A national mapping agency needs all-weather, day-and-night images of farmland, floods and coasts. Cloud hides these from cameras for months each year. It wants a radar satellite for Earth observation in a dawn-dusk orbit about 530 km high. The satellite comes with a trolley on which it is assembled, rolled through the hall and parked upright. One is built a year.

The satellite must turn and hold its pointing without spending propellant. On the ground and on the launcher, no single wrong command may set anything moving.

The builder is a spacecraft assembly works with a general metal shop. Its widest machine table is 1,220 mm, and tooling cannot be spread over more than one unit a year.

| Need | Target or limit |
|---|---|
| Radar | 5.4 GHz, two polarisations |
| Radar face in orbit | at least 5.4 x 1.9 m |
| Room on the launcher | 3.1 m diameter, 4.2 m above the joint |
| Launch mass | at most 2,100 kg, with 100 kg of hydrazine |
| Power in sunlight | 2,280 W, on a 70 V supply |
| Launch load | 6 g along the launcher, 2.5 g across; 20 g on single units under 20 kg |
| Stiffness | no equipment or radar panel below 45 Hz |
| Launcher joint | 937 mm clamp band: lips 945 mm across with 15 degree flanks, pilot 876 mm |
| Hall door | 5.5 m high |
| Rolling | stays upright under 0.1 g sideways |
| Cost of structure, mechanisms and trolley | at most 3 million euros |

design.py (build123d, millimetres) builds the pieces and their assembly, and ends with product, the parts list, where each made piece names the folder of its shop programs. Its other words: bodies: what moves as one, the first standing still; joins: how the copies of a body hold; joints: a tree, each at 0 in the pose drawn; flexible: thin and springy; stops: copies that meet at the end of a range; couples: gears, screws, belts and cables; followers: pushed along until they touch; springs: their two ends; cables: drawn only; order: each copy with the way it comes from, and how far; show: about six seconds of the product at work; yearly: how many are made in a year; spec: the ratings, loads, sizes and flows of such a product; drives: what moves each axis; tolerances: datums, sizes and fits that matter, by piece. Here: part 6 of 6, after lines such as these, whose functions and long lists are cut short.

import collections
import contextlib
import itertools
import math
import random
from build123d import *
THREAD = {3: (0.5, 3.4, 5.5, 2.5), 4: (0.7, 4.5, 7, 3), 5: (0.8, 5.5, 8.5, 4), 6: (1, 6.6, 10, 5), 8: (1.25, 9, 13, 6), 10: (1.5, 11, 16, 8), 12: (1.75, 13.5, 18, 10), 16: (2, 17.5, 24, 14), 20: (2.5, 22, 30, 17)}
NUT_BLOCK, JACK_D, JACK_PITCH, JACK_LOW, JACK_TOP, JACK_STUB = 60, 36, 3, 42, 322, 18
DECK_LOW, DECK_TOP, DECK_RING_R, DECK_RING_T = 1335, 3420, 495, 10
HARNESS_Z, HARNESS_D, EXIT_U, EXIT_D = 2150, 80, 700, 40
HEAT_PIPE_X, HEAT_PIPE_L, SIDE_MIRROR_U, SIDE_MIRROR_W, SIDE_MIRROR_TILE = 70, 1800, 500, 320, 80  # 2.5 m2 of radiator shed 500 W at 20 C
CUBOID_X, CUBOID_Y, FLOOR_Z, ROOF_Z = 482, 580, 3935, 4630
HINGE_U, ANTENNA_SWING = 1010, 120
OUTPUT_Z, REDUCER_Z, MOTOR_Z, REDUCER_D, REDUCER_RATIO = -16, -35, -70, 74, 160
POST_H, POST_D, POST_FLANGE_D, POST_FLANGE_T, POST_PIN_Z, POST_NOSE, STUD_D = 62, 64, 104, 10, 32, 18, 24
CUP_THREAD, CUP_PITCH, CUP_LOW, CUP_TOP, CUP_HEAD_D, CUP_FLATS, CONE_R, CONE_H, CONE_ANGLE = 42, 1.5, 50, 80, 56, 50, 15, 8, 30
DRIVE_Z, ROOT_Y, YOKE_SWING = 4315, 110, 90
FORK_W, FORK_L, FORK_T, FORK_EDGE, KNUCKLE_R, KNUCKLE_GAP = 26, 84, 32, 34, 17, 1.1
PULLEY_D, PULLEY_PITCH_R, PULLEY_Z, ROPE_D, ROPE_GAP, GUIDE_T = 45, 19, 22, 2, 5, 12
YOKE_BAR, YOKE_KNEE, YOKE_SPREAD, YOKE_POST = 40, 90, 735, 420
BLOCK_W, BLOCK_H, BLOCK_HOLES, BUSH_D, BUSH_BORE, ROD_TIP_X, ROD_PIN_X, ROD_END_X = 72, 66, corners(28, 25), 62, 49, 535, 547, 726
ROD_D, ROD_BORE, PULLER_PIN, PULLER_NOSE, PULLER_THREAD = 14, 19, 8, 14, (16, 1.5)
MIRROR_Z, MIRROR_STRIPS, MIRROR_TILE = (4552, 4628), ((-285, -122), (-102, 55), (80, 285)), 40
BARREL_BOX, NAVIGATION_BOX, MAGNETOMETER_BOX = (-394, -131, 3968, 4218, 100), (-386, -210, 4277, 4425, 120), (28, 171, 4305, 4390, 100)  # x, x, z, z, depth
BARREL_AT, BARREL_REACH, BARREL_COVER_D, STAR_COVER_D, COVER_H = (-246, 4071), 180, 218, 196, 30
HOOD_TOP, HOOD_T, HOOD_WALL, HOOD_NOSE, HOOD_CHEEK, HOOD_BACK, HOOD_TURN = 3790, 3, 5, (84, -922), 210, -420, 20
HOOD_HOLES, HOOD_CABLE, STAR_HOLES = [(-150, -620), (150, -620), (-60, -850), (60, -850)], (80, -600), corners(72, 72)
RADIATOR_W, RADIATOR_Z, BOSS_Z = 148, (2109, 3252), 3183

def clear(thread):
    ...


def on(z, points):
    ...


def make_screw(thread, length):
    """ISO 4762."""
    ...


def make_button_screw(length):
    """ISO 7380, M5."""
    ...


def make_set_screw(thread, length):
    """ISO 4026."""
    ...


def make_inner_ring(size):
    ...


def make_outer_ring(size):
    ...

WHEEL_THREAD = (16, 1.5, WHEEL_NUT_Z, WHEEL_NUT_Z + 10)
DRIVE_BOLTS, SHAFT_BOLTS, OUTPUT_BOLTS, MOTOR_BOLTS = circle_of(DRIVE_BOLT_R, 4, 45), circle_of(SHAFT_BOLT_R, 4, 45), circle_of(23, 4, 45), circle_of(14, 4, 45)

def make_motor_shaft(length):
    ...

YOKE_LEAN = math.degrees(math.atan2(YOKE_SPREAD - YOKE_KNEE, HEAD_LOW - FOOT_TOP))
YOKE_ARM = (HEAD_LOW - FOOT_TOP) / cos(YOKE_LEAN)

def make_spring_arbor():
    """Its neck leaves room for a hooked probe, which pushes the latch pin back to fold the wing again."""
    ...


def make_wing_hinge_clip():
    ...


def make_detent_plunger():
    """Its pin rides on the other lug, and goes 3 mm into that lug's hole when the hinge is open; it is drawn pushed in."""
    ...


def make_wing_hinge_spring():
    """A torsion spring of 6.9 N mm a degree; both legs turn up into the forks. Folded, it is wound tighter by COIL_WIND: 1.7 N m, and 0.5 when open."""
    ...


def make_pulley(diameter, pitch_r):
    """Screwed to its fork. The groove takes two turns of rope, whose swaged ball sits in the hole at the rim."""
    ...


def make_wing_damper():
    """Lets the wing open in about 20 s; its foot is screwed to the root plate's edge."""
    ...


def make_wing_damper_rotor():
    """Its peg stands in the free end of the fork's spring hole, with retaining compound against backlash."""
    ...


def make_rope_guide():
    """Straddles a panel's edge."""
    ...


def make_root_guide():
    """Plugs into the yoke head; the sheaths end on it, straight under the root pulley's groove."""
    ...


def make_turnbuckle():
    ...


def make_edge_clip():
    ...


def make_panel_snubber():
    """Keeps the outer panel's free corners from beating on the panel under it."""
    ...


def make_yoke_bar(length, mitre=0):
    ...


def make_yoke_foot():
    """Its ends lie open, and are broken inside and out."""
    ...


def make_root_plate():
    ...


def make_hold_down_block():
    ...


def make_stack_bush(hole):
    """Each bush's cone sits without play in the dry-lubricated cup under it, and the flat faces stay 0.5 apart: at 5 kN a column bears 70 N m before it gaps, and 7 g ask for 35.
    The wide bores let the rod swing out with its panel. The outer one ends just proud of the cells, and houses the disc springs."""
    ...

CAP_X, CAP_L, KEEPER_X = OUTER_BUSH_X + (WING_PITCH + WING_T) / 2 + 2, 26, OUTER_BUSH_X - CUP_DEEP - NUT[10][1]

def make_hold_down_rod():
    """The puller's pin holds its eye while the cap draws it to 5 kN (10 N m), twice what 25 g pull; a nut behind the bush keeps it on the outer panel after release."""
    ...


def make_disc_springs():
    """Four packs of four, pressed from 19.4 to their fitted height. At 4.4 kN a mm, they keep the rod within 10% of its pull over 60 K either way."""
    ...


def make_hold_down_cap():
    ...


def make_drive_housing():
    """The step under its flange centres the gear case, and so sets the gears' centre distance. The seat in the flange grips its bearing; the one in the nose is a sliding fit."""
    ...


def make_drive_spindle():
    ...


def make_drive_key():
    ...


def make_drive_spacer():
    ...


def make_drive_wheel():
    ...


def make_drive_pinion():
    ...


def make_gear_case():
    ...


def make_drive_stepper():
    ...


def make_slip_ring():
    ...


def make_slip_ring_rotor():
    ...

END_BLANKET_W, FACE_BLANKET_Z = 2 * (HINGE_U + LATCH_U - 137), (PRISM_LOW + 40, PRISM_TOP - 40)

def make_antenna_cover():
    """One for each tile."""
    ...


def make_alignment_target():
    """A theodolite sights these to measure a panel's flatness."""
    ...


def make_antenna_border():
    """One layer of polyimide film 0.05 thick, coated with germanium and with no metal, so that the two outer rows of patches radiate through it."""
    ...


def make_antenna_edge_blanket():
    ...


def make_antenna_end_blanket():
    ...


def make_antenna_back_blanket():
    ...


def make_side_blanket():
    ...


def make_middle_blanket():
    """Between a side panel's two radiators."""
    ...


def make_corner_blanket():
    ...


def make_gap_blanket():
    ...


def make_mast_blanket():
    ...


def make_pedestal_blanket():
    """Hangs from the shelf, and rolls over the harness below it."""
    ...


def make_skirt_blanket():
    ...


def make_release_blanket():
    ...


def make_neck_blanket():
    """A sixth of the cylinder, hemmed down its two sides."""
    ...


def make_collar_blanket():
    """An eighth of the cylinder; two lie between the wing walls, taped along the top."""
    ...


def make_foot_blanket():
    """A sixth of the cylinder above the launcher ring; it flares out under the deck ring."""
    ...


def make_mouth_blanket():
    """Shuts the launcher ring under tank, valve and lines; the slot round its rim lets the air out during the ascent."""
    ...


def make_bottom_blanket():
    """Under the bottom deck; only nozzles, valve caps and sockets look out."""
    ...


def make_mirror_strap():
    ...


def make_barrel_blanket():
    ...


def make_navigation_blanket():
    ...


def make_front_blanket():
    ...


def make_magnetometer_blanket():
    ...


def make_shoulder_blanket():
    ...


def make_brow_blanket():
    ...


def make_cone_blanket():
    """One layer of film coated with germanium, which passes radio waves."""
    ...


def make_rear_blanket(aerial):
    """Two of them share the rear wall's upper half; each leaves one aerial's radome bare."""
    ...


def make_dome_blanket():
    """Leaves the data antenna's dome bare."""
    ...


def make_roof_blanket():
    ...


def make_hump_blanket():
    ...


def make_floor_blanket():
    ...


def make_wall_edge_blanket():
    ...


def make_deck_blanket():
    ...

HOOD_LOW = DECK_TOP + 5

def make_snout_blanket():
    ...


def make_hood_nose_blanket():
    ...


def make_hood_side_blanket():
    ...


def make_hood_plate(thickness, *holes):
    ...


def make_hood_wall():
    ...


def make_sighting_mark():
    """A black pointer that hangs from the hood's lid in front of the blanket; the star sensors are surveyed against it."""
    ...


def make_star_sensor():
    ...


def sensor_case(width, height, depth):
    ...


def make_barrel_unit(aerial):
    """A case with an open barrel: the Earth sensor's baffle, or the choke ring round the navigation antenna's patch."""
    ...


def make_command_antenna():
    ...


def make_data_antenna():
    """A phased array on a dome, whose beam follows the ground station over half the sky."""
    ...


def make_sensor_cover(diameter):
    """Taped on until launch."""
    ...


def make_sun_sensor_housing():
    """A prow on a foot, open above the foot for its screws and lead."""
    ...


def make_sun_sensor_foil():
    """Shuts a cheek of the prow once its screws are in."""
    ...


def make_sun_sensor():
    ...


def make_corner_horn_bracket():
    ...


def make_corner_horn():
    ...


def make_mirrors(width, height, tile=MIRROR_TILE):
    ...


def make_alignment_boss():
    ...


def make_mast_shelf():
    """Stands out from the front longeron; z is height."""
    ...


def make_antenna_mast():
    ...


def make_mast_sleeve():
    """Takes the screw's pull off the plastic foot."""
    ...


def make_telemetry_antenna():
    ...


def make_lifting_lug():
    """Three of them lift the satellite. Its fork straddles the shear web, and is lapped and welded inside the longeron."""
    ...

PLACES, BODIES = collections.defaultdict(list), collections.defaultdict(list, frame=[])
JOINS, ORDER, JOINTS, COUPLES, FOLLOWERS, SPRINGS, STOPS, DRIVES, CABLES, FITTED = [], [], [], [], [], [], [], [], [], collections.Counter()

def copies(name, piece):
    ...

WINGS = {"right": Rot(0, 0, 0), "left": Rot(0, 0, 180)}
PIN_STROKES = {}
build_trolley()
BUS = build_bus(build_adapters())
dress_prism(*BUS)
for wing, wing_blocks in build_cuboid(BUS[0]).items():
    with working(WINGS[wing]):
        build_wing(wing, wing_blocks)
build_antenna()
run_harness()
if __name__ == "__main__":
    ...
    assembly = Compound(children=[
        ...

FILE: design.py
        *copies("Spring arbor", make_spring_arbor()),  # Spring arbor
        *copies("Wing hinge clip", make_wing_hinge_clip()),  # Wing hinge clip
        *copies("Detent plunger", make_detent_plunger()),  # Detent plunger
        *copies("Wing hinge spring", make_wing_hinge_spring()),  # Wing hinge spring
        *copies("Wing pulley", make_pulley(PULLEY_D, PULLEY_PITCH_R)),  # Wing pulley
        *copies("Root pulley", make_pulley(4 * PULLEY_PITCH_R + 4, 2 * PULLEY_PITCH_R)),  # Root pulley
        *copies("Wing damper", make_wing_damper()),  # Wing damper
        *copies("Wing damper rotor", make_wing_damper_rotor()),  # Wing damper rotor
        *copies("Rope guide", make_rope_guide()),  # Rope guide
        *copies("Root guide", make_root_guide()),  # Root guide
        *copies("Turnbuckle", make_turnbuckle()),  # Turnbuckle
        *copies("Edge clip", make_edge_clip()),  # Edge clip
        *copies("Panel snubber", make_panel_snubber()),  # Panel snubber
        *copies("Yoke head", make_yoke_bar(2 * ROOT_Y + FORK_W)),  # Yoke head
        *copies("Yoke foot", make_yoke_foot()),  # Yoke foot
        *copies("Yoke arm", make_yoke_bar(YOKE_ARM, YOKE_LEAN)),  # Yoke arm
        *copies("Yoke post", make_yoke_bar(YOKE_POST)),  # Yoke post
        *copies("Root plate", make_root_plate()),  # Root plate
        *copies("Hold down block", make_hold_down_block()),  # Hold down block
        *copies("Stack bush", make_stack_bush(BUSH_BORE)),  # Stack bush
        *copies("Outer stack bush", make_stack_bush(clear(10))),  # Outer stack bush
        *copies("Hold down rod", make_hold_down_rod()),  # Hold down rod
        *copies("Disc springs", make_disc_springs()),  # Disc springs
        *copies("Hold down cap", make_hold_down_cap()),  # Hold down cap
        *copies("Drive housing", make_drive_housing()),  # Drive housing
        *copies("Drive spindle", make_drive_spindle()),  # Drive spindle
        *copies("Drive key", make_drive_key()),  # Drive key
        *copies("Drive bearing inner ring", make_inner_ring("6005")),  # Drive bearing inner ring
        *copies("Drive bearing outer ring", make_outer_ring("6005")),  # Drive bearing outer ring
        *copies("Drive spacer", make_drive_spacer()),  # Drive spacer
        *copies("Drive wheel", make_drive_wheel()),  # Drive wheel
        *copies("Drive pinion", make_drive_pinion()),  # Drive pinion
        *copies("Gear case", make_gear_case()),  # Gear case
        *copies("Drive stepper", make_drive_stepper()),  # Drive stepper
        *copies("Drive stepper shaft", make_motor_shaft(26)),  # Drive stepper shaft
        *copies("Slip ring", make_slip_ring()),  # Slip ring
        *copies("Slip ring rotor", make_slip_ring_rotor()),  # Slip ring rotor
        *copies("Set screw", make_set_screw(4, 5)),  # Set screw
        *copies("Antenna cover", make_antenna_cover()),  # Antenna cover
        *copies("Alignment target", make_alignment_target()),  # Alignment target
        *copies("Antenna border", make_antenna_border()),  # Antenna border
        *copies("Antenna edge blanket", make_antenna_edge_blanket()),  # Antenna edge blanket
        *copies("Antenna end blanket", make_antenna_end_blanket()),  # Antenna end blanket
        *copies("Antenna back blanket", make_antenna_back_blanket()),  # Antenna back blanket
        *copies("Side blanket", make_side_blanket()),  # Side blanket
        *copies("Middle blanket", make_middle_blanket()),  # Middle blanket
        *copies("Corner blanket", make_corner_blanket()),  # Corner blanket
        *copies("Gap blanket", make_gap_blanket()),  # Gap blanket
        *copies("Mast blanket", make_mast_blanket()),  # Mast blanket
        *copies("Pedestal blanket", make_pedestal_blanket()),  # Pedestal blanket
        *copies("Skirt blanket", make_skirt_blanket()),  # Skirt blanket
        *copies("Release blanket", make_release_blanket()),  # Release blanket
        *copies("Neck blanket", make_neck_blanket()),  # Neck blanket
        *copies("Collar blanket", make_collar_blanket()),  # Collar blanket
        *copies("Foot blanket", make_foot_blanket()),  # Foot blanket
        *copies("Mouth blanket", make_mouth_blanket()),  # Mouth blanket
        *copies("Bottom blanket", make_bottom_blanket()),  # Bottom blanket
        *copies("Mirror strap", make_mirror_strap()),  # Mirror strap
        *copies("Barrel blanket", make_barrel_blanket()),  # Barrel blanket
        *copies("Navigation blanket", make_navigation_blanket()),  # Navigation blanket
        *copies("Front blanket", make_front_blanket()),  # Front blanket
        *copies("Magnetometer blanket", make_magnetometer_blanket()),  # Magnetometer blanket
        *copies("Shoulder blanket", make_shoulder_blanket()),  # Shoulder blanket
        *copies("Brow blanket", make_brow_blanket()),  # Brow blanket
        *copies("Cone blanket", make_cone_blanket()),  # Cone blanket
        *copies("Telemetry blanket", make_rear_blanket("Earth telemetry antenna")),  # Telemetry blanket
        *copies("Command blanket", make_rear_blanket("Earth command antenna")),  # Command blanket
        *copies("Dome blanket", make_dome_blanket()),  # Dome blanket
        *copies("Roof blanket", make_roof_blanket()),  # Roof blanket
        *copies("Hump blanket", make_hump_blanket()),  # Hump blanket
        *copies("Floor blanket", make_floor_blanket()),  # Floor blanket
        *copies("Wall edge blanket", make_wall_edge_blanket()),  # Wall edge blanket
        *copies("Deck blanket", make_deck_blanket()),  # Deck blanket
        *copies("Snout blanket", make_snout_blanket()),  # Snout blanket
        *copies("Hood nose blanket", make_hood_nose_blanket()),  # Hood nose blanket
        *copies("Hood side blanket", make_hood_side_blanket()),  # Hood side blanket
        *copies("Hood foot", make_hood_plate(HOOD_LOW - DECK_TOP, (clear(5), HOOD_HOLES), (EXIT_D, [HOOD_CABLE]))),  # Hood foot
        *copies("Hood lid", make_hood_plate(HOOD_T)),  # Hood lid
        *copies("Hood wall", make_hood_wall()),  # Hood wall
        *copies("Sighting mark", make_sighting_mark()),  # Sighting mark
        *copies("Star sensor", make_star_sensor()),  # Star sensor
        *copies("Earth sensor", make_barrel_unit(False)),  # Earth sensor
        *copies("Navigation antenna", make_barrel_unit(True)),  # Navigation antenna
        *copies("Navigation amplifier", sensor_case(156, 128, NAVIGATION_BOX[4] - 8)),  # Navigation amplifier
        *copies("Magnetometer", sensor_case(126, 72, MAGNETOMETER_BOX[4] - 8)),  # Magnetometer
        *copies("Command antenna", make_command_antenna()),  # Command antenna
        *copies("Earth command antenna", make_command_antenna()),  # Earth command antenna
        *copies("Earth telemetry antenna", make_command_antenna()),  # Earth telemetry antenna
        *copies("Data antenna", make_data_antenna()),  # Data antenna
        *copies("Spare gyro", sensor_case(126, 110, 150)),  # Spare gyro
        *copies("Barrel cover", make_sensor_cover(BARREL_COVER_D)),  # Barrel cover
        *copies("Star sensor cover", make_sensor_cover(STAR_COVER_D)),  # Star sensor cover
        *copies("Sun sensor housing", make_sun_sensor_housing()),  # Sun sensor housing
        *copies("Sun sensor foil", make_sun_sensor_foil()),  # Sun sensor foil
        *copies("Sun sensor", make_sun_sensor()),  # Sun sensor
        *copies("Corner horn bracket", make_corner_horn_bracket()),  # Corner horn bracket
        *copies("Corner horn", make_corner_horn()),  # Corner horn
        *copies("Radiator mirrors", make_mirrors(RADIATOR_W, RADIATOR_Z[1] - RADIATOR_Z[0])),  # Radiator mirrors
        *copies("Side mirrors", make_mirrors(SIDE_MIRROR_W, FACE_BLANKET_Z[1] - FACE_BLANKET_Z[0], SIDE_MIRROR_TILE)),  # Side mirrors
        *copies("Left mirrors", make_mirrors(MIRROR_STRIPS[0][1] - MIRROR_STRIPS[0][0], MIRROR_Z[1] - MIRROR_Z[0])),  # Left mirrors
        *copies("Middle mirrors", make_mirrors(MIRROR_STRIPS[1][1] - MIRROR_STRIPS[1][0], MIRROR_Z[1] - MIRROR_Z[0])),  # Middle mirrors
        *copies("Right mirrors", make_mirrors(MIRROR_STRIPS[2][1] - MIRROR_STRIPS[2][0], MIRROR_Z[1] - MIRROR_Z[0])),  # Right mirrors
        *copies("Magnetometer mirrors", make_mirrors(120, MIRROR_TILE)),  # Magnetometer mirrors
        *copies("Alignment boss", make_alignment_boss()),  # Alignment boss
        *copies("Mast shelf", make_mast_shelf()),  # Mast shelf
        *copies("Antenna mast", make_antenna_mast()),  # Antenna mast
        *copies("Mast sleeve", make_mast_sleeve()),  # Mast sleeve
        *copies("Telemetry antenna", make_telemetry_antenna()),  # Telemetry antenna
        *copies("Lifting lug", make_lifting_lug()),  # Lifting lug
        *copies("Screw M3x6", make_screw(3, 6)),  # Screw M3x6
        *copies("Screw M3x10", make_screw(3, 10)),  # Screw M3x10
        *copies("Screw M3x12", make_screw(3, 12)),  # Screw M3x12
        *copies("Screw M3x30", make_screw(3, 30)),  # Screw M3x30
        *copies("Screw M4x10", make_screw(4, 10)),  # Screw M4x10
        *copies("Screw M4x12", make_screw(4, 12)),  # Screw M4x12
        *copies("Screw M4x20", make_screw(4, 20)),  # Screw M4x20
        *copies("Screw M5x8", make_screw(5, 8)),  # Screw M5x8
        *copies("Screw M5x10", make_screw(5, 10)),  # Screw M5x10
        *copies("Screw M5x12", make_screw(5, 12)),  # Screw M5x12
        *copies("Screw M5x16", make_screw(5, 16)),  # Screw M5x16
        *copies("Screw M5x45", make_screw(5, 45)),  # Screw M5x45
        *copies("Screw M5x60", make_screw(5, 60)),  # Screw M5x60
        *copies("Screw M5x80", make_screw(5, 80)),  # Screw M5x80
        *copies("Button screw M5x12", make_button_screw(12)),  # Button screw M5x12
        *copies("Screw M6x16", make_screw(6, 16)),  # Screw M6x16
        *copies("Screw M6x20", make_screw(6, 20)),  # Screw M6x20
        *copies("Screw M6x30", make_screw(6, 30)),  # Screw M6x30
        *copies("Screw M6x40", make_screw(6, 40)),  # Screw M6x40
        *copies("Screw M8x20, thread lock", make_screw(8, 20)),  # Screw M8x20, thread lock
        *copies("Screw M8x25", make_screw(8, 25)),  # Screw M8x25
        *copies("Screw M8x35", make_screw(8, 35)),  # Screw M8x35
        *copies("Screw M8x45", make_screw(8, 45)),  # Screw M8x45
        *copies("Screw M8x55", make_screw(8, 55)),  # Screw M8x55
        *copies("Screw M10x25", make_screw(10, 25)),  # Screw M10x25
        *copies("Screw M10x30", make_screw(10, 30)),  # Screw M10x30
        *copies("Screw M12x30, thread lock", make_screw(12, 30)),  # Screw M12x30, thread lock
        *copies("Screw M12x65", make_screw(12, 65)),  # Screw M12x65
        *copies("Screw M12x80", make_screw(12, 80)),  # Screw M12x80
        *copies("Screw M16x25", make_screw(16, 25)),  # Screw M16x25
        *copies("Screw M16x45", make_screw(16, 45)),  # Screw M16x45
        *copies("Screw M20x45", make_screw(20, 45)),  # Screw M20x45
    ])


def thread(male, d, pitch, z0, z1):
    return {"male": male, "d": d, "pitch": pitch, "from": [0, 0, z0], "to": [0, 0, z1]}


def threads(d, places, depth):
    return [{"male": False, "d": d, "pitch": THREAD[d][0], "from": list(p.position), "to": list((p * Pos(0, 0, -depth)).position)} for p in places]


STEEL, STAINLESS, TITANIUM = "mild steel S235", "stainless steel 304", "titanium grade 2"
SHEET, SKINS, BAR_STOCK, EXTRUSION, STRONG = "aluminium 5052-H32", "aluminium 5052-H32", "aluminium 6061-T6", "aluminium 6063-T6", "aluminium 7075-T6"
BLUE, BLACK, NAVY, WHITE, ORANGE, AMBER = "#7486d8 paint", "black paint", "#1c1a5a paint", "#e2dce2 paint", "#f0913c paint", "#b8772a paint"
GOLD, GERMANIUM, BLACK_ANODISED = "gold", "germanium-coated film, bright as chrome", "#18181c anodised aluminium"
GOLD_ANODISED, GOLD_FOAM, GOLD_PAINT = "#d2ab3c anodised aluminium", "#d2ab3c foam", "#d2ab3c paint"
SATELLITE_GRAMS, GROUND_GRAMS = 1_710_000, 770_000

product = {
    "name": "Earth observation radar satellite on its trolley",
    "yearly": 1,
    "pieces": {
        "Nut M10": {"bought": "ISO4032 M10"},
        "Nut M12": {"bought": "ISO4032 M12"},
        "Nut M16": {"bought": "ISO4032 M16"},
        "Nut M20": {"bought": "ISO4032 M20"},
        "Clinch nut M6": {"bought": "CLINCH M6"},
        "Washer M10": {"bought": "ISO7089 M10"},
        "Circlip 20": {"bought": "shaft circlip DIN 471 20 x 1.2, groove 19 x 1.3", "material": "spring steel", "finish": "blackened spring steel", "grams": 1.3, "flexible": True},
        "Circlip 25": {"bought": "shaft circlip DIN 471 25 x 1.2, groove 23.9 x 1.3", "material": "spring steel", "finish": "blackened spring steel", "grams": 1.8, "flexible": True},
        "Trolley post": {"folder": "trolley_post", "material": STEEL, "finish": BLUE},
        "Trolley beam": {"folder": "trolley_beam", "material": STEEL, "finish": BLUE},
        "Front beam": {"folder": "front_beam", "material": STEEL, "finish": BLUE},
        "Trolley leg": {"folder": "trolley_leg", "material": STEEL, "finish": BLUE},
        "Corner plate": {"folder": "corner_plate", "material": STEEL, "finish": BLUE},
        "Lower lug": {"folder": "lower_lug", "material": STEEL, "finish": BLACK},
        "Lug strap": {"folder": "lug_strap", "material": STEEL, "finish": BLACK},
        "Ring base": {"folder": "ring_base", "material": STEEL, "finish": BLUE},
        "Ring shell": {"folder": "ring_shell", "material": STEEL, "finish": BLUE},
        "Ring top": {"folder": "ring_top", "material": STEEL, "finish": BLUE},
        "Ring rib": {"folder": "ring_rib", "material": STEEL, "finish": BLUE},
        "Handle tab": {"folder": "handle_tab", "material": STEEL, "finish": BLUE},
        "Push handle": {"folder": "push_handle", "material": STAINLESS, "finish": "stainless steel"},
        "Castor plate": {"folder": "castor_plate", "material": STEEL, "finish": BLUE},
        "Castor gusset": {"folder": "castor_gusset", "material": STEEL, "finish": BLUE},
        "Castor boss": {"folder": "castor_boss", "material": STEEL, "finish": "grey paint"},
        "Castor top": {"bought": "twin-wheel swivel castor 160 with brake and nylon wheels, plate 200 x 160, 1600 kg", "material": "steel", "finish": "zinc steel", "grams": 2500},
        "Castor fork": {"bought": "twin-wheel swivel castor 160 with brake and nylon wheels, plate 200 x 160, 1600 kg", "material": "steel", "finish": "zinc steel", "grams": 3600},
        "Castor wheels": {"bought": "twin-wheel swivel castor 160 with brake and nylon wheels, plate 200 x 160, 1600 kg", "material": "cast nylon", "finish": "white plastic", "grams": 2900},
        "Outrigger upright": {"folder": "outrigger_upright", "material": STEEL, "finish": BLACK},
        "Outrigger bar": {"folder": "outrigger_bar", "material": STEEL, "finish": BLACK},
        "Outrigger strut": {"folder": "outrigger_strut", "material": STEEL, "finish": BLACK},
        "Jack nut": {"folder": "jack_nut", "material": STEEL, "finish": BLACK, "threads": [thread(False, JACK_D, JACK_PITCH, 0, NUT_BLOCK)]},
        "Jack cap": {"folder": "jack_cap", "material": STAINLESS, "finish": "stainless steel"},
        "Jack screw": {"folder": "jack_screw", "material": "steel C45", "finish": "zinc steel", "threads": [thread(True, JACK_D, JACK_PITCH, JACK_LOW, JACK_TOP)]},
        "Jack foot": {"folder": "jack_foot", "material": STAINLESS, "finish": "stainless steel"},
        "Jack pad": {"folder": "jack_pad", "material": "rubber", "finish": "black rubber"},
        "Handwheel": {"bought": "three-spoke handwheel DIN 950, 165, bore 18", "material": "cast iron", "finish": "#1c1a5a paint", "grams": 1300},
        "Handwheel pin": {"bought": "ISO2338 5x40"},
        "Outrigger pin": {"folder": "outrigger_pin", "material": "steel C45", "finish": "blackened steel"},
        "Bearer": {"folder": "bearer", "material": STEEL, "finish": "grey paint"},
        "Bearer hook": {"folder": "bearer_hook", "material": STEEL, "finish": "grey paint"},
        "Stacked plate": {"folder": "stacked_plate", "material": STEEL, "finish": "grey paint"},
        "Load plate": {"folder": "load_plate", "material": SHEET, "finish": BLACK_ANODISED},
        "Tow bar grip": {"folder": "tow_bar_grip", "material": STEEL, "finish": NAVY},
        "Tow bar shaft": {"folder": "tow_bar_shaft", "material": STEEL, "finish": NAVY},
        "Lower adapter foot": {"folder": "lower_adapter_foot", "material": SHEET, "finish": WHITE},
        "Lower adapter drum": {"folder": "lower_adapter_drum", "material": SHEET, "finish": WHITE},
        "Lower adapter rib": {"folder": "lower_adapter_rib", "material": SHEET, "finish": WHITE},
        "Lower adapter top": {"folder": "lower_adapter_top", "material": SHEET, "finish": WHITE},
        "Upper adapter foot": {"folder": "upper_adapter_foot", "material": SHEET, "finish": WHITE},
        "Upper adapter drum": {"folder": "upper_adapter_drum", "material": SHEET, "finish": WHITE},
        "Upper adapter rib": {"folder": "upper_adapter_rib", "material": SHEET, "finish": WHITE},
        "Upper adapter top": {"folder": "upper_adapter_top", "material": SHEET, "finish": WHITE},
        "Data plate": {"folder": "data_plate", "material": SHEET, "finish": BLACK_ANODISED},
        "Adapter plate": {"folder": "adapter_plate", "material": STEEL, "finish": BLACK},
        "Adapter ring": {"folder": "adapter_ring", "material": BAR_STOCK, "finish": "aluminium"},
        "Clamp band": {"bought": "half of a 937 clamp band: strap, V-segments and lugs, 40 kN", "material": "aluminium segments in a steel strap", "finish": "aluminium", "grams": 2200},
        "Side skin": {"folder": "side_skin", "material": SKINS, "finish": GOLD_ANODISED},
        "Side core": {"bought": "vented honeycomb core 5056, cell 3.2, 72 kg/m3, slice 25 thick, 1700 x 2033", "material": "aluminium honeycomb", "finish": GOLD_ANODISED, "grams": 5400},
        "Bottom deck skin": {"folder": "bottom_deck_skin", "material": SKINS, "finish": GOLD_ANODISED},
        "Bottom deck core": {"folder": "bottom_deck_core", "material": "foam", "finish": GOLD_FOAM},
        "Top deck skin": {"folder": "top_deck_skin", "material": SKINS, "finish": GOLD_ANODISED},
        "Top deck core": {"folder": "top_deck_core", "material": "foam", "finish": GOLD_FOAM},
        "Floor skin": {"folder": "floor_skin", "material": SKINS, "finish": GOLD_ANODISED},
        "Floor core": {"folder": "floor_core", "material": "foam", "finish": GOLD_FOAM},
        "Roof skin": {"folder": "roof_skin", "material": SKINS, "finish": GOLD_ANODISED},
        "Roof core": {"folder": "roof_core", "material": "foam", "finish": GOLD_FOAM},
        "End wall skin": {"folder": "end_wall_skin", "material": SKINS, "finish": GOLD_ANODISED},
        "End wall core": {"folder": "end_wall_core", "material": "foam", "finish": GOLD_FOAM},
        "Wing wall skin": {"folder": "wing_wall_skin", "material": SKINS, "finish": GOLD_ANODISED},
        "Wing wall core": {"bought": "vented honeycomb core 5056, cell 3.2, 72 kg/m3, slice 25 thick, 1180 x 935", "material": "aluminium honeycomb", "finish": GOLD_ANODISED, "grams": 1960},
        "Potted insert M5": {"folder": "potted_insert_m5", "material": BAR_STOCK, "finish": "aluminium"},
        "Potted bush": {"folder": "potted_bush", "material": BAR_STOCK, "finish": "aluminium"},
        "Potted bush M6": {"folder": "potted_bush_m6", "material": BAR_STOCK, "finish": "aluminium"},
        "Post pad": {"folder": "post_pad", "material": BAR_STOCK, "finish": "aluminium"},
        "Unit rail": {"folder": "unit_rail", "material": BAR_STOCK, "finish": "aluminium"},
        "Heat pipe": {"bought": "grooved ammonia heat pipe with two flanges, 25 x 25 x 1800, 200 W", "material": "aluminium", "finish": "aluminium", "grams": 800},
        "Launcher ring": {"folder": "launcher_ring", "material": BAR_STOCK, "finish": "aluminium"},
        "Launcher hoop": {"folder": "launcher_hoop", "material": SHEET, "finish": "aluminium"},
        "Separation switch": {"bought": "separation sensor with plunger, 28 V 2 A", "material": "aluminium case", "finish": "aluminium", "grams": 90},
        "Central cylinder": {"folder": "central_cylinder", "material": SHEET, "finish": GOLD_ANODISED},
        "Deck ring": {"folder": "deck_ring", "material": SHEET, "finish": GOLD_ANODISED},
        "Top ring": {"folder": "top_ring", "material": SHEET, "finish": GOLD_ANODISED},
        "Longeron": {"folder": "longeron", "material": SHEET, "finish": GOLD_ANODISED},
        "Corner block": {"folder": "corner_block", "material": BAR_STOCK, "finish": GOLD_ANODISED},
        "Shear web": {"folder": "shear_web", "material": SHEET, "finish": "aluminium"},
        "Panel tie": {"folder": "panel_tie", "material": SHEET, "finish": "aluminium"},
        "Deck cleat": {"folder": "deck_cleat", "material": EXTRUSION, "finish": "aluminium"},
        "Cuboid post": {"folder": "cuboid_post", "material": EXTRUSION, "finish": "aluminium"},
        "Cuboid cleat": {"folder": "cuboid_cleat", "material": EXTRUSION, "finish": "aluminium"},
        "Grommet": {"bought": "grommet for a 20 mm hole in a 3 mm wall, bore 16", "material": "silicone rubber", "finish": "black rubber", "grams": 2},
        "Thick grommet": {"bought": "grommet for a 20 mm hole in a 5 mm wall, bore 16", "material": "silicone rubber", "finish": "black rubber", "grams": 2},
        "Tank dome": {"folder": "tank_dome", "material": TITANIUM, "finish": "titanium"},
        "Tank girth ring": {"folder": "tank_girth_ring", "material": TITANIUM, "finish": "titanium"},
        "Tank vane": {"folder": "tank_vane", "material": TITANIUM, "finish": "titanium"},
        "Propellant trap": {"bought": "propellant trap of 15 um twill screen, 70 x 45", "material": "titanium", "finish": "titanium", "grams": 70},
        "Tank heater": {"bought": "foil heater 70 V 20 W with thermostat and thermal fuse", "material": "etched foil in polyimide", "finish": "#c98a2e plastic", "grams": 50},
        "Tank port": {"folder": "tank_port", "material": TITANIUM, "finish": "titanium"},
        "Tank mount": {"folder": "tank_mount", "material": SHEET, "finish": GOLD_ANODISED},
        "Thruster beam": {"folder": "thruster_beam", "material": SHEET, "finish": "aluminium"},
        "Thruster": {"bought": "hydrazine thruster 11 N with 28 V valve, 70 V heaters of 3 W on valve and catalyst bed with thermostats, nozzle canted 18 degrees", "material": "nickel alloy", "finish": "steel", "grams": 420},
        "Latch valve": {"bought": "propellant latch valve with filter and pressure sensor, 28 V, and a 70 V 3 W heater with thermostat", "material": "titanium", "finish": "steel", "grams": 650},
        "Service valve": {"bought": "fill and drain valve with cap, 6 mm tube, 40 bar, and a 70 V 2 W heater with thermostat", "material": "titanium", "finish": "titanium", "grams": 110},
        "Umbilical socket": {"bought": "umbilical socket, 37 ways, 70 V 20 A", "material": "aluminium shell", "finish": "aluminium", "grams": 130},
        "Arming plug": {"bought": "arming plug in its socket, 19 ways, 28 V", "material": "aluminium shell", "finish": "#1f7a3a anodised aluminium", "grams": 170},
        "Wheel deck": {"folder": "wheel_deck", "material": SHEET, "finish": "aluminium"},
        "Wheel deck rib": {"folder": "wheel_deck_rib", "material": SHEET, "finish": "aluminium"},
        "Wheel ledge": {"folder": "wheel_ledge", "material": SHEET, "finish": GOLD_ANODISED},
        "Wheel stand": {"folder": "wheel_stand", "material": SHEET, "finish": "aluminium"},
        "Stand cheek": {"folder": "stand_cheek", "material": SHEET, "finish": "aluminium"},
        "Wheel base": {"folder": "wheel_base", "material": BAR_STOCK, "finish": "aluminium"},
        "Wheel spindle": {"folder": "wheel_spindle", "material": "stainless steel 303", "finish": "stainless steel", "threads": [thread(True, *WHEEL_THREAD)]},
        "Wheel spacer": {"folder": "wheel_spacer", "material": STAINLESS, "finish": "stainless steel"},
        "Wheel nut": {"bought": "ISO4035 M16x1.5"},
        "Wheel sleeve": {"folder": "wheel_sleeve", "material": "stainless steel 303", "finish": "stainless steel"},
        "Wheel hub": {"folder": "wheel_hub", "material": "stainless steel 303", "finish": "stainless steel"},
        "Flywheel": {"folder": "flywheel", "material": "stainless steel 303", "finish": "stainless steel"},
        "Trim screw, thread lock": {"bought": "ISO4026 M6x8"},
        "Wheel cover": {"folder": "wheel_cover", "material": SHEET, "finish": "black anodised aluminium"},
        "Wheel motor stator": {"bought": "frameless brushless wheel motor 85 x 13 for vacuum, bore 51, 70 V, 0.5 N m, Hall sensors", "material": "laminated steel and copper", "finish": "copper", "grams": 335},
        "Wheel motor rotor": {"bought": "frameless brushless wheel motor 85 x 13 for vacuum, bore 51, 70 V, 0.5 N m, Hall sensors", "material": "steel ring with magnets", "finish": "nickel", "grams": 120},
        "Wheel bearing inner ring": {"bought": "angular contact ball bearing 7004 AC, 20 x 42 x 12, 25 degrees, C0 4.1 kN, for vacuum", "material": "bearing steel", "finish": "bright steel", "grams": 22},
        "Wheel bearing outer ring": {"bought": "angular contact ball bearing 7004 AC, 20 x 42 x 12, 25 degrees, C0 4.1 kN, for vacuum", "material": "bearing steel", "finish": "bright steel", "grams": 46},
        "Battery": {"bought": "lithium-ion battery 70 V 35 Ah with protection, thermistors and heater", "material": "aluminium case", "finish": "black paint", "grams": 33000},
        "Power control unit": {"bought": "power control unit 70 V 5 kW with shunt regulators, fuses, battery and arming relays, supply relays for wheel drive unit and mechanism boards, and 28 V converters of 10 A and 15 A", "material": "aluminium case", "finish": "black paint", "grams": 21000},
        "Bus computer": {"bought": "on-board computer 28 V 45 W, redundant", "material": "aluminium case", "finish": "black paint", "grams": 15000},
        "Wheel drive unit": {"bought": "four-channel brushless wheel driver 70 V 6 A with torquer and valve outputs", "material": "aluminium case", "finish": "black paint", "grams": 10000},
        "Recorder": {"bought": "solid-state recorder 300 Gbit, 28 V 40 W", "material": "aluminium case", "finish": "black paint", "grams": 16000},
        "X band transmitter": {"bought": "X-band transmitter 640 Mbit/s, 70 V 120 W", "material": "aluminium case", "finish": "black paint", "grams": 12000},
        "Chirp generator": {"bought": "digital chirp generator 225 MHz, 70 V 40 W", "material": "aluminium case", "finish": "black paint", "grams": 12000},
        "Frequency generator": {"bought": "C-band frequency generator, 70 V 35 W", "material": "aluminium case", "finish": "black paint", "grams": 12000},
        "Feeder amplifier": {"bought": "C-band feeder amplifier with circulators and three-way dividers for H and V, 70 V 80 W", "material": "aluminium case", "finish": "black paint", "grams": 15000},
        "Radar receiver": {"bought": "two-channel radar receiver and digitiser, 70 V 90 W", "material": "aluminium case", "finish": "black paint", "grams": 19000},
        "Payload controller": {"bought": "radar payload controller, 70 V 30 W", "material": "aluminium case", "finish": "black paint", "grams": 14000},
        "Transponder": {"bought": "S-band transponder with hybrids for five aerials, 28 V 25 W", "material": "aluminium case", "finish": "black paint", "grams": 2600},
        "Navigation receiver": {"bought": "satellite navigation receiver, 28 V 8 W", "material": "aluminium case", "finish": "black paint", "grams": 1600},
        "Gyro package": {"bought": "three-axis gyro package with magnetometer, 28 V 20 W", "material": "aluminium case", "finish": "black paint", "grams": 3400},
        "Heater controller": {"bought": "heater controller, 70 V 24 channels", "material": "aluminium case", "finish": "black paint", "grams": 2200},
        "Magnetic torquer": {"bought": "magnetic torquer rod 60 A m2, 28 V 4 W", "material": "copper on nickel iron", "finish": "black paint", "grams": 3200},
        "Mechanism case": {"folder": "mechanism_case", "material": BAR_STOCK, "finish": "black anodised aluminium"},
        "Mechanism lid": {"folder": "mechanism_lid", "material": BAR_STOCK, "finish": "black anodised aluminium"},
        "Mechanism board": {"folder": "mechanism_board", "material": "FR4", "finish": "green"},
        "Frame end rail": {"folder": "frame_end_rail", "material": EXTRUSION, "finish": "black paint"},
        "Frame stile": {"folder": "frame_stile", "material": EXTRUSION, "finish": "black paint"},
        "Frame middle rail": {"folder": "frame_middle_rail", "material": EXTRUSION, "finish": "black paint"},
        "Frame rib": {"folder": "frame_rib", "material": EXTRUSION, "finish": "black paint"},
        "Tile rib": {"folder": "tile_rib", "material": BAR_STOCK, "finish": "black paint"},
        "Frame back rail": {"folder": "frame_back_rail", "material": EXTRUSION, "finish": "black paint"},
        "Stud block": {"folder": "stud_block", "material": BAR_STOCK, "finish": "black paint"},
        "Tile plate": {"folder": "tile_plate", "material": BAR_STOCK, "finish": "aluminium"},
        "Tile spacer": {"folder": "tile_spacer", "material": "foam", "finish": "white foam"},
        "Patch array": {"folder": "patch_array", "material": "FR4", "finish": "white"},
        "Radar module bank": {"bought": "48 C-band transmit/receive modules 10 W on their carrier, with H and V dividers and feed probes", "material": "hybrids in aluminium cases", "finish": "gold", "grams": 20000},
        "Row controller bank": {"bought": "24 row controllers and 24 converters 70 V on their carrier", "material": "boards in aluminium cases", "finish": "black paint", "grams": 13000},
        "Tile control unit": {"bought": "tile control unit, 70 V 12 W", "material": "boards in an aluminium case", "finish": "black paint", "grams": 2000},
        "Panel divider": {"bought": "pair of four-way C-band dividers with equal delays, for H and V", "material": "stripline in an aluminium case", "finish": "aluminium", "grams": 450},
        "Fixed bracket right": {"folder": "fixed_bracket_right", "material": STRONG, "finish": "aluminium"},
        "Fixed bracket left": {"folder": "fixed_bracket_left", "material": STRONG, "finish": "aluminium"},

        "Moving bracket right": {"folder": "moving_bracket_right", "material": STRONG, "finish": "aluminium"},
        "Moving bracket left": {"folder": "moving_bracket_left", "material": STRONG, "finish": "aluminium"},
        "Bracket dowel": {"bought": "ISO2338 10x24"},
        "Hinge shaft": {"folder": "hinge_shaft", "material": "stainless steel 420", "finish": "stainless steel"},
        "Hinge shim": {"folder": "hinge_shim", "material": STAINLESS, "finish": "stainless steel"},
        "Hinge bearing inner ring": {"bought": "BEARING 6204"},
        "Hinge bearing outer ring": {"bought": "BEARING 6204"},
        "Drive dog": {"folder": "drive_dog", "material": STRONG, "finish": "aluminium"},
        "Drive collar": {"folder": "drive_collar", "material": BAR_STOCK, "finish": "aluminium"},
        "Motor cup": {"folder": "motor_cup", "material": BAR_STOCK, "finish": "aluminium"},
        "Reducer housing": {"bought": "strain wave reducer, unit 20, 160 to 1, 40 N m", "material": "alloy steel", "finish": "grey steel", "grams": 900},
        "Reducer output": {"bought": "strain wave reducer, unit 20, 160 to 1, 40 N m", "material": "bearing steel", "finish": "bright steel", "grams": 340, "threads": threads(5, on(OUTPUT_Z - REDUCER_Z, OUTPUT_BOLTS), 10)},
        "Wave generator": {"bought": "strain wave reducer, unit 20, 160 to 1, 40 N m", "material": "alloy steel", "finish": "bright steel", "grams": 100},
        "Hinge motor": {"bought": "planetary gear motor 36 mm, 28 V 0.8 A, two windings, 30 rpm, 0.5 N m slip clutch", "material": "steel", "finish": "steel", "grams": 480, "threads": threads(3, on(0, MOTOR_BOLTS), 7)},
        "Hinge motor shaft": {"bought": "planetary gear motor 36 mm, 28 V 0.8 A, two windings, 30 rpm, 0.5 N m slip clutch", "material": "steel", "finish": "bright steel", "grams": 14},
        "Hinge potentiometer": {"bought": "hollow-shaft potentiometer 10k, 340 degrees", "material": "aluminium case", "finish": "black anodised aluminium", "grams": 140},
        "Hinge potentiometer rotor": {"bought": "hollow-shaft potentiometer 10k, 340 degrees", "material": "pbt", "finish": "black plastic", "grams": 12},
        "Latch housing right": {"folder": "latch_housing_right", "material": STRONG, "finish": "aluminium"},
        "Latch housing left": {"folder": "latch_housing_left", "material": STRONG, "finish": "aluminium"},
        "Latch bolt": {"folder": "latch_bolt", "material": STAINLESS, "finish": "stainless steel"},
        "Latch dowel": {"bought": "ISO2338 5x20"},
        "Housing dowel": {"bought": "ISO2338 8x28"},
        "Latch spring": {"folder": "latch_spring", "material": STAINLESS, "finish": "stainless steel"},
        "Latch cover": {"folder": "latch_cover", "material": SHEET, "finish": "aluminium"},
        "Latch pin": {"bought": "shoulder screw 12 x 25, M10, ISO 7379, 12.9", "material": "alloy steel", "finish": "blackened steel", "grams": 48, "threads": [thread(True, 10, 1.5, -16, 0)]},
        "Latch pin washer": {"bought": "shim ring DIN 988 10 x 16 x 1", "material": "spring steel", "finish": "bright steel", "grams": 1},
        "Latch sensor": {"bought": "proximity switch M6, 5 V", "material": "stainless steel", "finish": "stainless steel", "grams": 8, "threads": [thread(True, 6, 1, -18.8, 0)]},
        "Antenna post": {"folder": "antenna_post", "material": STRONG, "finish": "aluminium", "threads": [{"male": False, "d": 20, "pitch": 1.5, "from": [POST_D / 2, 0, POST_PIN_Z], "to": [POST_D / 2 - POST_NOSE - 1, 0, POST_PIN_Z]}, thread(False, CUP_THREAD, CUP_PITCH, CUP_LOW - 2, POST_H)]},
        "Post dowel": {"bought": "ISO2338 8x28"},
        "Jacking cup": {"folder": "jacking_cup", "material": "phosphor bronze", "finish": "bronze", "threads": [thread(True, CUP_THREAD, CUP_PITCH, CUP_LOW, POST_H + 3)]},
        "Antenna stud": {"folder": "antenna_stud", "material": TITANIUM, "finish": "titanium"},
        "Stud dowel": {"bought": "ISO2338 5x20"},
        "Lock pin": {"folder": "lock_pin", "material": "stainless steel 420", "finish": "stainless steel", "threads": [thread(True, 20, 1.5, -POST_NOSE, -3)]},
        "Antenna pin puller": {"bought": "pyrotechnic pin puller actuator 10 mm, dry lubricated, 28 V 3.5 A for 20 ms, 47 stroke, 8 kN pull, 30 kN shear", "material": "titanium", "finish": "titanium", "grams": 520, "threads": [thread(True, 20, 1.5, -POST_NOSE, 0)]},
        "Wing pin puller": {"bought": "pyrotechnic pin puller actuator 8 mm, dry lubricated, 28 V 3.5 A for 20 ms, 28 stroke, 5.5 kN pull, 19 kN shear", "material": "titanium", "finish": "titanium", "grams": 210, "threads": [thread(True, *PULLER_THREAD, -PULLER_NOSE, 0)]},
        "Antenna release pin": {"bought": "pyrotechnic pin puller actuator 10 mm, dry lubricated, 28 V 3.5 A for 20 ms, 47 stroke, 8 kN pull, 30 kN shear", "material": "hardened steel", "finish": "bright steel", "grams": 50},
        "Wing release pin": {"bought": "pyrotechnic pin puller actuator 8 mm, dry lubricated, 28 V 3.5 A for 20 ms, 28 stroke, 5.5 kN pull, 19 kN shear", "material": "hardened steel", "finish": "bright steel", "grams": 27},
        "Wing skin": {"folder": "wing_skin", "material": SKINS, "finish": BLACK},
        "Wing core": {"bought": "vented honeycomb core 5056, cell 4.8, 32 kg/m3, slice 19 thick, 1620 x 1270", "material": "aluminium honeycomb", "finish": BLACK, "grams": 1250},
        "Solar cell strings": {"bought": "triple-junction solar cell strings with cover glass and bypass diodes, 75 V 380 W", "material": "gallium arsenide and glass", "finish": "#10163a plastic", "grams": 2300},
        "Hinge fork": {"folder": "hinge_fork", "material": STRONG, "finish": "aluminium"},
        "Root knuckle": {"folder": "root_knuckle", "material": STRONG, "finish": "aluminium"},
        "Wing hinge pin": {"folder": "wing_hinge_pin", "material": "stainless steel 303", "finish": "stainless steel"},
        "Floating hinge pin": {"folder": "floating_hinge_pin", "material": "stainless steel 303", "finish": "stainless steel"},
        "Wing hinge bush": {"bought": "flanged composite bush 8 x 10 x 9.5, flange 15", "material": "mild steel strip with sintered bronze and PTFE lining", "finish": "tin-plated steel", "grams": 2.75},
        "Spring arbor": {"folder": "spring_arbor", "material": "acetal (POM)", "finish": "white plastic"},
        "Wing hinge clip": {"bought": "DIN6799 6"},
        "Detent plunger": {"bought": "sprung locking pin M6 x 13, parallel pin 3, stroke 3.5, dry lubricated, 4 to 10 N", "material": "mild steel", "finish": "blackened steel", "grams": 2, "threads": [thread(True, 6, 1, 0, 13)]},
        "Wing hinge spring": {"folder": "wing_hinge_spring", "material": "spring steel", "finish": "bright steel"},
        "Wing pulley": {"folder": "wing_pulley", "material": BAR_STOCK, "finish": "#23204a anodised aluminium"},
        "Root pulley": {"folder": "root_pulley", "material": BAR_STOCK, "finish": "#23204a anodised aluminium"},
        "Wing damper": {"bought": "rotary vane damper 150 N m s/rad, 30 N m, 100 degrees, with lever", "material": "stainless steel", "finish": "stainless steel", "grams": 330},
        "Wing damper rotor": {"bought": "rotary vane damper 150 N m s/rad, 30 N m, 100 degrees, with lever", "material": "hardened steel", "finish": "bright steel", "grams": 45},
        "Rope guide": {"folder": "rope_guide", "material": SHEET, "finish": "aluminium"},
        "Root guide": {"folder": "root_guide", "material": SHEET, "finish": "aluminium"},
        "Turnbuckle": {"bought": "miniature turnbuckle M3 for 2 mm wire rope", "material": "stainless steel", "finish": "stainless steel", "grams": 14},
        "Edge clip": {"folder": "edge_clip", "material": SHEET, "finish": "aluminium"},
        "Panel snubber": {"folder": "panel_snubber", "material": "silicone", "finish": "black rubber"},
        "Yoke head": {"folder": "yoke_head", "material": EXTRUSION, "finish": ORANGE},
        "Yoke foot": {"folder": "yoke_foot", "material": EXTRUSION, "finish": ORANGE},
        "Yoke arm": {"folder": "yoke_arm", "material": EXTRUSION, "finish": ORANGE},
        "Yoke post": {"folder": "yoke_post", "material": EXTRUSION, "finish": ORANGE},
        "Root plate": {"folder": "root_plate", "material": STRONG, "finish": "aluminium"},
        "Hold down block": {"folder": "hold_down_block", "material": BAR_STOCK, "finish": "aluminium", "threads": [{"male": False, "d": PULLER_THREAD[0], "pitch": PULLER_THREAD[1], "from": [0, BLOCK_H / 2, ROD_PIN_X - CUBOID_X], "to": [0, BLOCK_H / 2 - PULLER_NOSE - PULLER_THREAD[1], ROD_PIN_X - CUBOID_X]}]},
        "Stack bush": {"folder": "stack_bush", "material": BAR_STOCK, "finish": BLACK_ANODISED},
        "Outer stack bush": {"folder": "outer_stack_bush", "material": BAR_STOCK, "finish": BLACK_ANODISED},
        "Hold down rod": {"folder": "hold_down_rod", "material": TITANIUM, "finish": "titanium", "threads": [thread(True, 10, 1.5, KEEPER_X - ROD_TIP_X - 3, CAP_X + CAP_L - ROD_TIP_X)]},
        "Disc springs": {"bought": "stack of 4 x 4 disc springs DIN 2093 A 20, 19.4 free, 5 kN at 18.3", "material": "stainless spring steel", "finish": "bright steel", "grams": 32},
        "Hold down cap": {"folder": "hold_down_cap", "material": "brass C360", "finish": "brass", "threads": [thread(False, 10, 1.5, 0, CAP_L)]},
        "Drive housing": {"folder": "drive_housing", "material": BAR_STOCK, "finish": "aluminium"},
        "Drive spindle": {"folder": "drive_spindle", "material": "stainless steel 303", "finish": "stainless steel"},
        "Drive key": {"bought": "parallel key DIN6885 A 6 x 6 x 14, steel C45", "material": "steel C45", "finish": "bright steel", "grams": 3.6},
        "Drive bearing inner ring": {"bought": "BEARING 6005"},
        "Drive bearing outer ring": {"bought": "BEARING 6005"},
        "Drive spacer": {"folder": "drive_spacer", "material": STAINLESS, "finish": "stainless steel"},
        "Drive wheel": {"folder": "drive_wheel", "material": "phosphor bronze", "finish": "bronze"},
        "Drive pinion": {"folder": "drive_pinion", "material": "stainless steel 303", "finish": "stainless steel"},
        "Gear case": {"folder": "gear_case", "material": BAR_STOCK, "finish": BLACK_ANODISED},
        "Drive stepper": {"bought": "stepper motor 42 mm for vacuum, 28 V 0.1 A, 280 ohm windings, with planetary gearhead 50 to 1, 4.5 N m (6 at peak)", "material": "steel", "finish": "black paint", "grams": 620, "threads": threads(3, on(0, MOTOR_BOLTS), 7)},
        "Drive stepper shaft": {"bought": "stepper motor 42 mm for vacuum, 28 V 0.1 A, 280 ohm windings, with planetary gearhead 50 to 1, 4.5 N m (6 at peak)", "material": "steel", "finish": "bright steel", "grams": 14},
        "Slip ring": {"bought": "slip ring capsule 8 x 10 A and 12 signal ways with angle potentiometer", "material": "aluminium case, gold contacts", "finish": "aluminium", "grams": 520},
        "Slip ring rotor": {"bought": "slip ring capsule 8 x 10 A and 12 signal ways with angle potentiometer", "material": "gold rings on epoxy", "finish": "gold", "grams": 90},
        "Set screw": {"bought": "ISO4026 M4x5"},
        "Antenna cover": {"folder": "antenna_cover", "material": "PET", "finish": "#e6e6f0 plastic"},
        "Alignment target": {"folder": "alignment_target", "material": BAR_STOCK, "finish": BLACK_ANODISED},
        "Antenna border": {"folder": "antenna_border", "material": "fabric", "finish": GERMANIUM},
        "Antenna edge blanket": {"folder": "antenna_edge_blanket", "material": "fabric", "finish": GOLD},
        "Antenna end blanket": {"folder": "antenna_end_blanket", "material": "fabric", "finish": GOLD},
        "Antenna back blanket": {"folder": "antenna_back_blanket", "material": "fabric", "finish": GOLD},
        "Side blanket": {"folder": "side_blanket", "material": "fabric", "finish": GOLD},
        "Middle blanket": {"folder": "middle_blanket", "material": "fabric", "finish": GOLD},
        "Corner blanket": {"folder": "corner_blanket", "material": "fabric", "finish": GOLD},
        "Gap blanket": {"folder": "gap_blanket", "material": "fabric", "finish": GOLD},
        "Mast blanket": {"folder": "mast_blanket", "material": "fabric", "finish": GOLD},
        "Pedestal blanket": {"folder": "pedestal_blanket", "material": "fabric", "finish": GOLD},
        "Skirt blanket": {"folder": "skirt_blanket", "material": "fabric", "finish": GOLD},
        "Release blanket": {"folder": "release_blanket", "material": "fabric", "finish": GOLD},
        "Neck blanket": {"folder": "neck_blanket", "material": "fabric", "finish": GOLD},
        "Collar blanket": {"folder": "collar_blanket", "material": "fabric", "finish": GOLD},
        "Foot blanket": {"folder": "foot_blanket", "material": "fabric", "finish": GOLD},
        "Mouth blanket": {"folder": "mouth_blanket", "material": "fabric", "finish": GOLD},
        "Bottom blanket": {"folder": "bottom_blanket", "material": "fabric", "finish": GOLD},
        "Mirror strap": {"folder": "mirror_strap", "material": "fabric", "finish": GOLD},
        "Barrel blanket": {"folder": "barrel_blanket", "material": "fabric", "finish": GOLD},
        "Navigation blanket": {"folder": "navigation_blanket", "material": "fabric", "finish": GOLD},
        "Front blanket": {"folder": "front_blanket", "material": "fabric", "finish": GOLD},
        "Magnetometer blanket": {"folder": "magnetometer_blanket", "material": "fabric", "finish": GOLD},
        "Shoulder blanket": {"folder": "shoulder_blanket", "material": "fabric", "finish": GOLD},
        "Brow blanket": {"folder": "brow_blanket", "material": "fabric", "finish": GOLD},
        "Cone blanket": {"folder": "cone_blanket", "material": "fabric", "finish": GERMANIUM},
        "Telemetry blanket": {"folder": "telemetry_blanket", "material": "fabric", "finish": GOLD},
        "Command blanket": {"folder": "command_blanket", "material": "fabric", "finish": GOLD},
        "Dome blanket": {"folder": "dome_blanket", "material": "fabric", "finish": GOLD},
        "Roof blanket": {"folder": "roof_blanket", "material": "fabric", "finish": GOLD},
        "Hump blanket": {"folder": "hump_blanket", "material": "fabric", "finish": GOLD},
        "Floor blanket": {"folder": "floor_blanket", "material": "fabric", "finish": GOLD},
        "Wall edge blanket": {"folder": "wall_edge_blanket", "material": "fabric", "finish": GOLD},
        "Deck blanket": {"folder": "deck_blanket", "material": "fabric", "finish": GOLD},
        "Snout blanket": {"folder": "snout_blanket", "material": "fabric", "finish": GOLD},
        "Hood nose blanket": {"folder": "hood_nose_blanket", "material": "fabric", "finish": GOLD},
        "Hood side blanket": {"folder": "hood_side_blanket", "material": "fabric", "finish": GOLD},
        "Hood foot": {"folder": "hood_foot", "material": SHEET, "finish": GOLD_ANODISED},
        "Hood lid": {"folder": "hood_lid", "material": SHEET, "finish": GOLD_ANODISED},
        "Hood wall": {"folder": "hood_wall", "material": SHEET, "finish": GOLD_ANODISED},
        "Sighting mark": {"folder": "sighting_mark", "material": SHEET, "finish": BLACK_ANODISED},
        "Star sensor": {"bought": "star sensor with baffle, 28 V 9 W", "material": "aluminium case", "finish": "black anodised aluminium", "grams": 3200},
        "Earth sensor": {"bought": "infrared Earth sensor with baffle, 28 V 6 W", "material": "aluminium case", "finish": "black anodised aluminium", "grams": 3800},
        "Navigation antenna": {"bought": "satellite navigation antenna with choke ring and filter", "material": "aluminium case", "finish": "white paint", "grams": 2400},
        "Navigation amplifier": {"bought": "low-noise amplifier for satellite navigation, 5 V", "material": "aluminium case", "finish": "black paint", "grams": 900},
        "Magnetometer": {"bought": "three-axis fluxgate magnetometer, 28 V 1 W", "material": "aluminium case", "finish": "black paint", "grams": 700},
        "Command antenna": {"bought": "S-band helix antenna in its radome", "material": "glass fibre", "finish": "white plastic", "grams": 350},
        "Earth command antenna": {"bought": "S-band helix antenna in its radome", "material": "glass fibre", "finish": "white plastic", "grams": 350},
        "Earth telemetry antenna": {"bought": "S-band helix antenna in its radome", "material": "glass fibre", "finish": "white plastic", "grams": 350},
        "Data antenna": {"bought": "X-band phased array antenna on a dome, 64 elements, 28 V 25 W", "material": "aluminium under a radome", "finish": "white plastic", "grams": 7000},
        "Spare gyro": {"bought": "two-axis gyro with its electronics, 28 V 8 W, cold spare", "material": "aluminium case", "finish": "black paint", "grams": 1800},
        "Barrel cover": {"folder": "barrel_cover", "material": SHEET, "finish": "#e8e4f4 paint"},
        "Star sensor cover": {"folder": "star_sensor_cover", "material": SHEET, "finish": "#e8e4f4 paint"},
        "Sun sensor housing": {"folder": "sun_sensor_housing", "material": "PA12", "finish": AMBER},
        "Sun sensor foil": {"folder": "sun_sensor_foil", "material": "PET", "finish": "#b8772a plastic"},
        "Sun sensor": {"bought": "four-quadrant analogue sun sensor, 5 V", "material": "aluminium case", "finish": "white paint", "grams": 40},
        "Corner horn bracket": {"folder": "corner_horn_bracket", "material": "PA12", "finish": GOLD_PAINT},
        "Corner horn": {"bought": "beacon horn antenna with its feed", "material": "aluminium", "finish": "white paint", "grams": 60},
        "Radiator mirrors": {"bought": "optical solar reflector tiles on a carrier, 148 x 1143", "material": "silvered glass", "finish": "#d5d8dc chrome", "grams": 160},
        "Side mirrors": {"bought": "optical solar reflector tiles on a carrier, 320 x 1953", "material": "silvered glass", "finish": "#d5d8dc chrome", "grams": 600},
        "Left mirrors": {"bought": "optical solar reflector tiles on a carrier, 163 x 76", "material": "silvered glass", "finish": "#e4dcf0 chrome", "grams": 12},
        "Middle mirrors": {"bought": "optical solar reflector tiles on a carrier, 157 x 76", "material": "silvered glass", "finish": "#e4dcf0 chrome", "grams": 12},
        "Right mirrors": {"bought": "optical solar reflector tiles on a carrier, 205 x 76", "material": "silvered glass", "finish": "#e4dcf0 chrome", "grams": 15},
        "Magnetometer mirrors": {"bought": "optical solar reflector tiles on a carrier, 120 x 40", "material": "silvered glass", "finish": "#d5d8dc chrome", "grams": 5},
        "Alignment boss": {"folder": "alignment_boss", "material": BAR_STOCK, "finish": "aluminium"},
        "Mast shelf": {"folder": "mast_shelf", "material": SHEET, "finish": GOLD_ANODISED},
        "Antenna mast": {"folder": "antenna_mast", "material": "PA12", "finish": GOLD_PAINT},
        "Mast sleeve": {"folder": "mast_sleeve", "material": BAR_STOCK, "finish": "aluminium"},
        "Telemetry antenna": {"bought": "S-band patch antenna under a radome", "material": "glass fibre", "finish": "white plastic", "grams": 110},
        "Lifting lug": {"folder": "lifting_lug", "material": BAR_STOCK, "finish": "grey paint"},
        "Screw M3x6": {"bought": "ISO4762 M3x6"},
        "Screw M3x10": {"bought": "ISO4762 M3x10"},
        "Screw M3x12": {"bought": "ISO4762 M3x12"},
        "Screw M3x30": {"bought": "ISO4762 M3x30"},
        "Screw M4x10": {"bought": "ISO4762 M4x10"},
        "Screw M4x12": {"bought": "ISO4762 M4x12"},
        "Screw M4x20": {"bought": "ISO4762 M4x20"},
        "Screw M5x8": {"bought": "ISO4762 M5x8"},
        "Screw M5x10": {"bought": "ISO4762 M5x10"},
        "Screw M5x12": {"bought": "ISO4762 M5x12"},
        "Screw M5x16": {"bought": "ISO4762 M5x16"},
        "Screw M5x45": {"bought": "ISO4762 M5x45"},
        "Screw M5x60": {"bought": "ISO4762 M5x60"},
        "Screw M5x80": {"bought": "ISO4762 M5x80"},
        "Button screw M5x12": {"bought": "ISO7380 M5x12"},
        "Screw M6x16": {"bought": "ISO4762 M6x16"},
        "Screw M6x20": {"bought": "ISO4762 M6x20"},
        "Screw M6x30": {"bought": "ISO4762 M6x30"},
        "Screw M6x40": {"bought": "ISO4762 M6x40"},
        "Screw M8x20, thread lock": {"bought": "ISO4762 M8x20"},
        "Screw M8x25": {"bought": "ISO4762 M8x25"},
        "Screw M8x35": {"bought": "ISO4762 M8x35"},
        "Screw M8x45": {"bought": "ISO4762 M8x45"},
        "Screw M8x55": {"bought": "ISO4762 M8x55"},
        "Screw M10x25": {"bought": "ISO4762 M10x25"},
        "Screw M10x30": {"bought": "ISO4762 M10x30"},
        "Screw M12x30, thread lock": {"bought": "ISO4762 M12x30"},
        "Screw M12x65": {"bought": "ISO4762 M12x65"},
        "Screw M12x80": {"bought": "ISO4762 M12x80"},
        "Screw M16x25": {"bought": "ISO4762 M16x25"},
        "Screw M16x45": {"bought": "ISO4762 M16x45"},
        "Screw M20x45": {"bought": "ISO4762 M20x45"},
    },
    "bodies": dict(BODIES),
    "joins": JOINS,
    "joints": JOINTS,
    "stops": STOPS,
    "couples": COUPLES,
    "followers": FOLLOWERS,
    "springs": SPRINGS,
    "drives": DRIVES,
    "cables": CABLES,
    "order": ORDER,
    "show": [
        {"move": PIN_STROKES, "seconds": 0.4},
        {"move": {f"{side} yoke": YOKE_SWING for side in WINGS}, "seconds": 2},
        {"move": {f"{side} antenna": ANTENNA_SWING for side in WINGS}, "seconds": 2},
        {"move": {"right solar drive": -90, "left solar drive": 90, **{f"wheel {k + 1}": 720 for k in range(4)}}, "seconds": 2},
    ],
    "tolerances": {"together": [["Antenna post", "Post pad"], ["Frame back rail", "Stud block"]]},
    "spec": {"grams": SATELLITE_GRAMS + GROUND_GRAMS, "volts": 70, "watts": 2280},
}
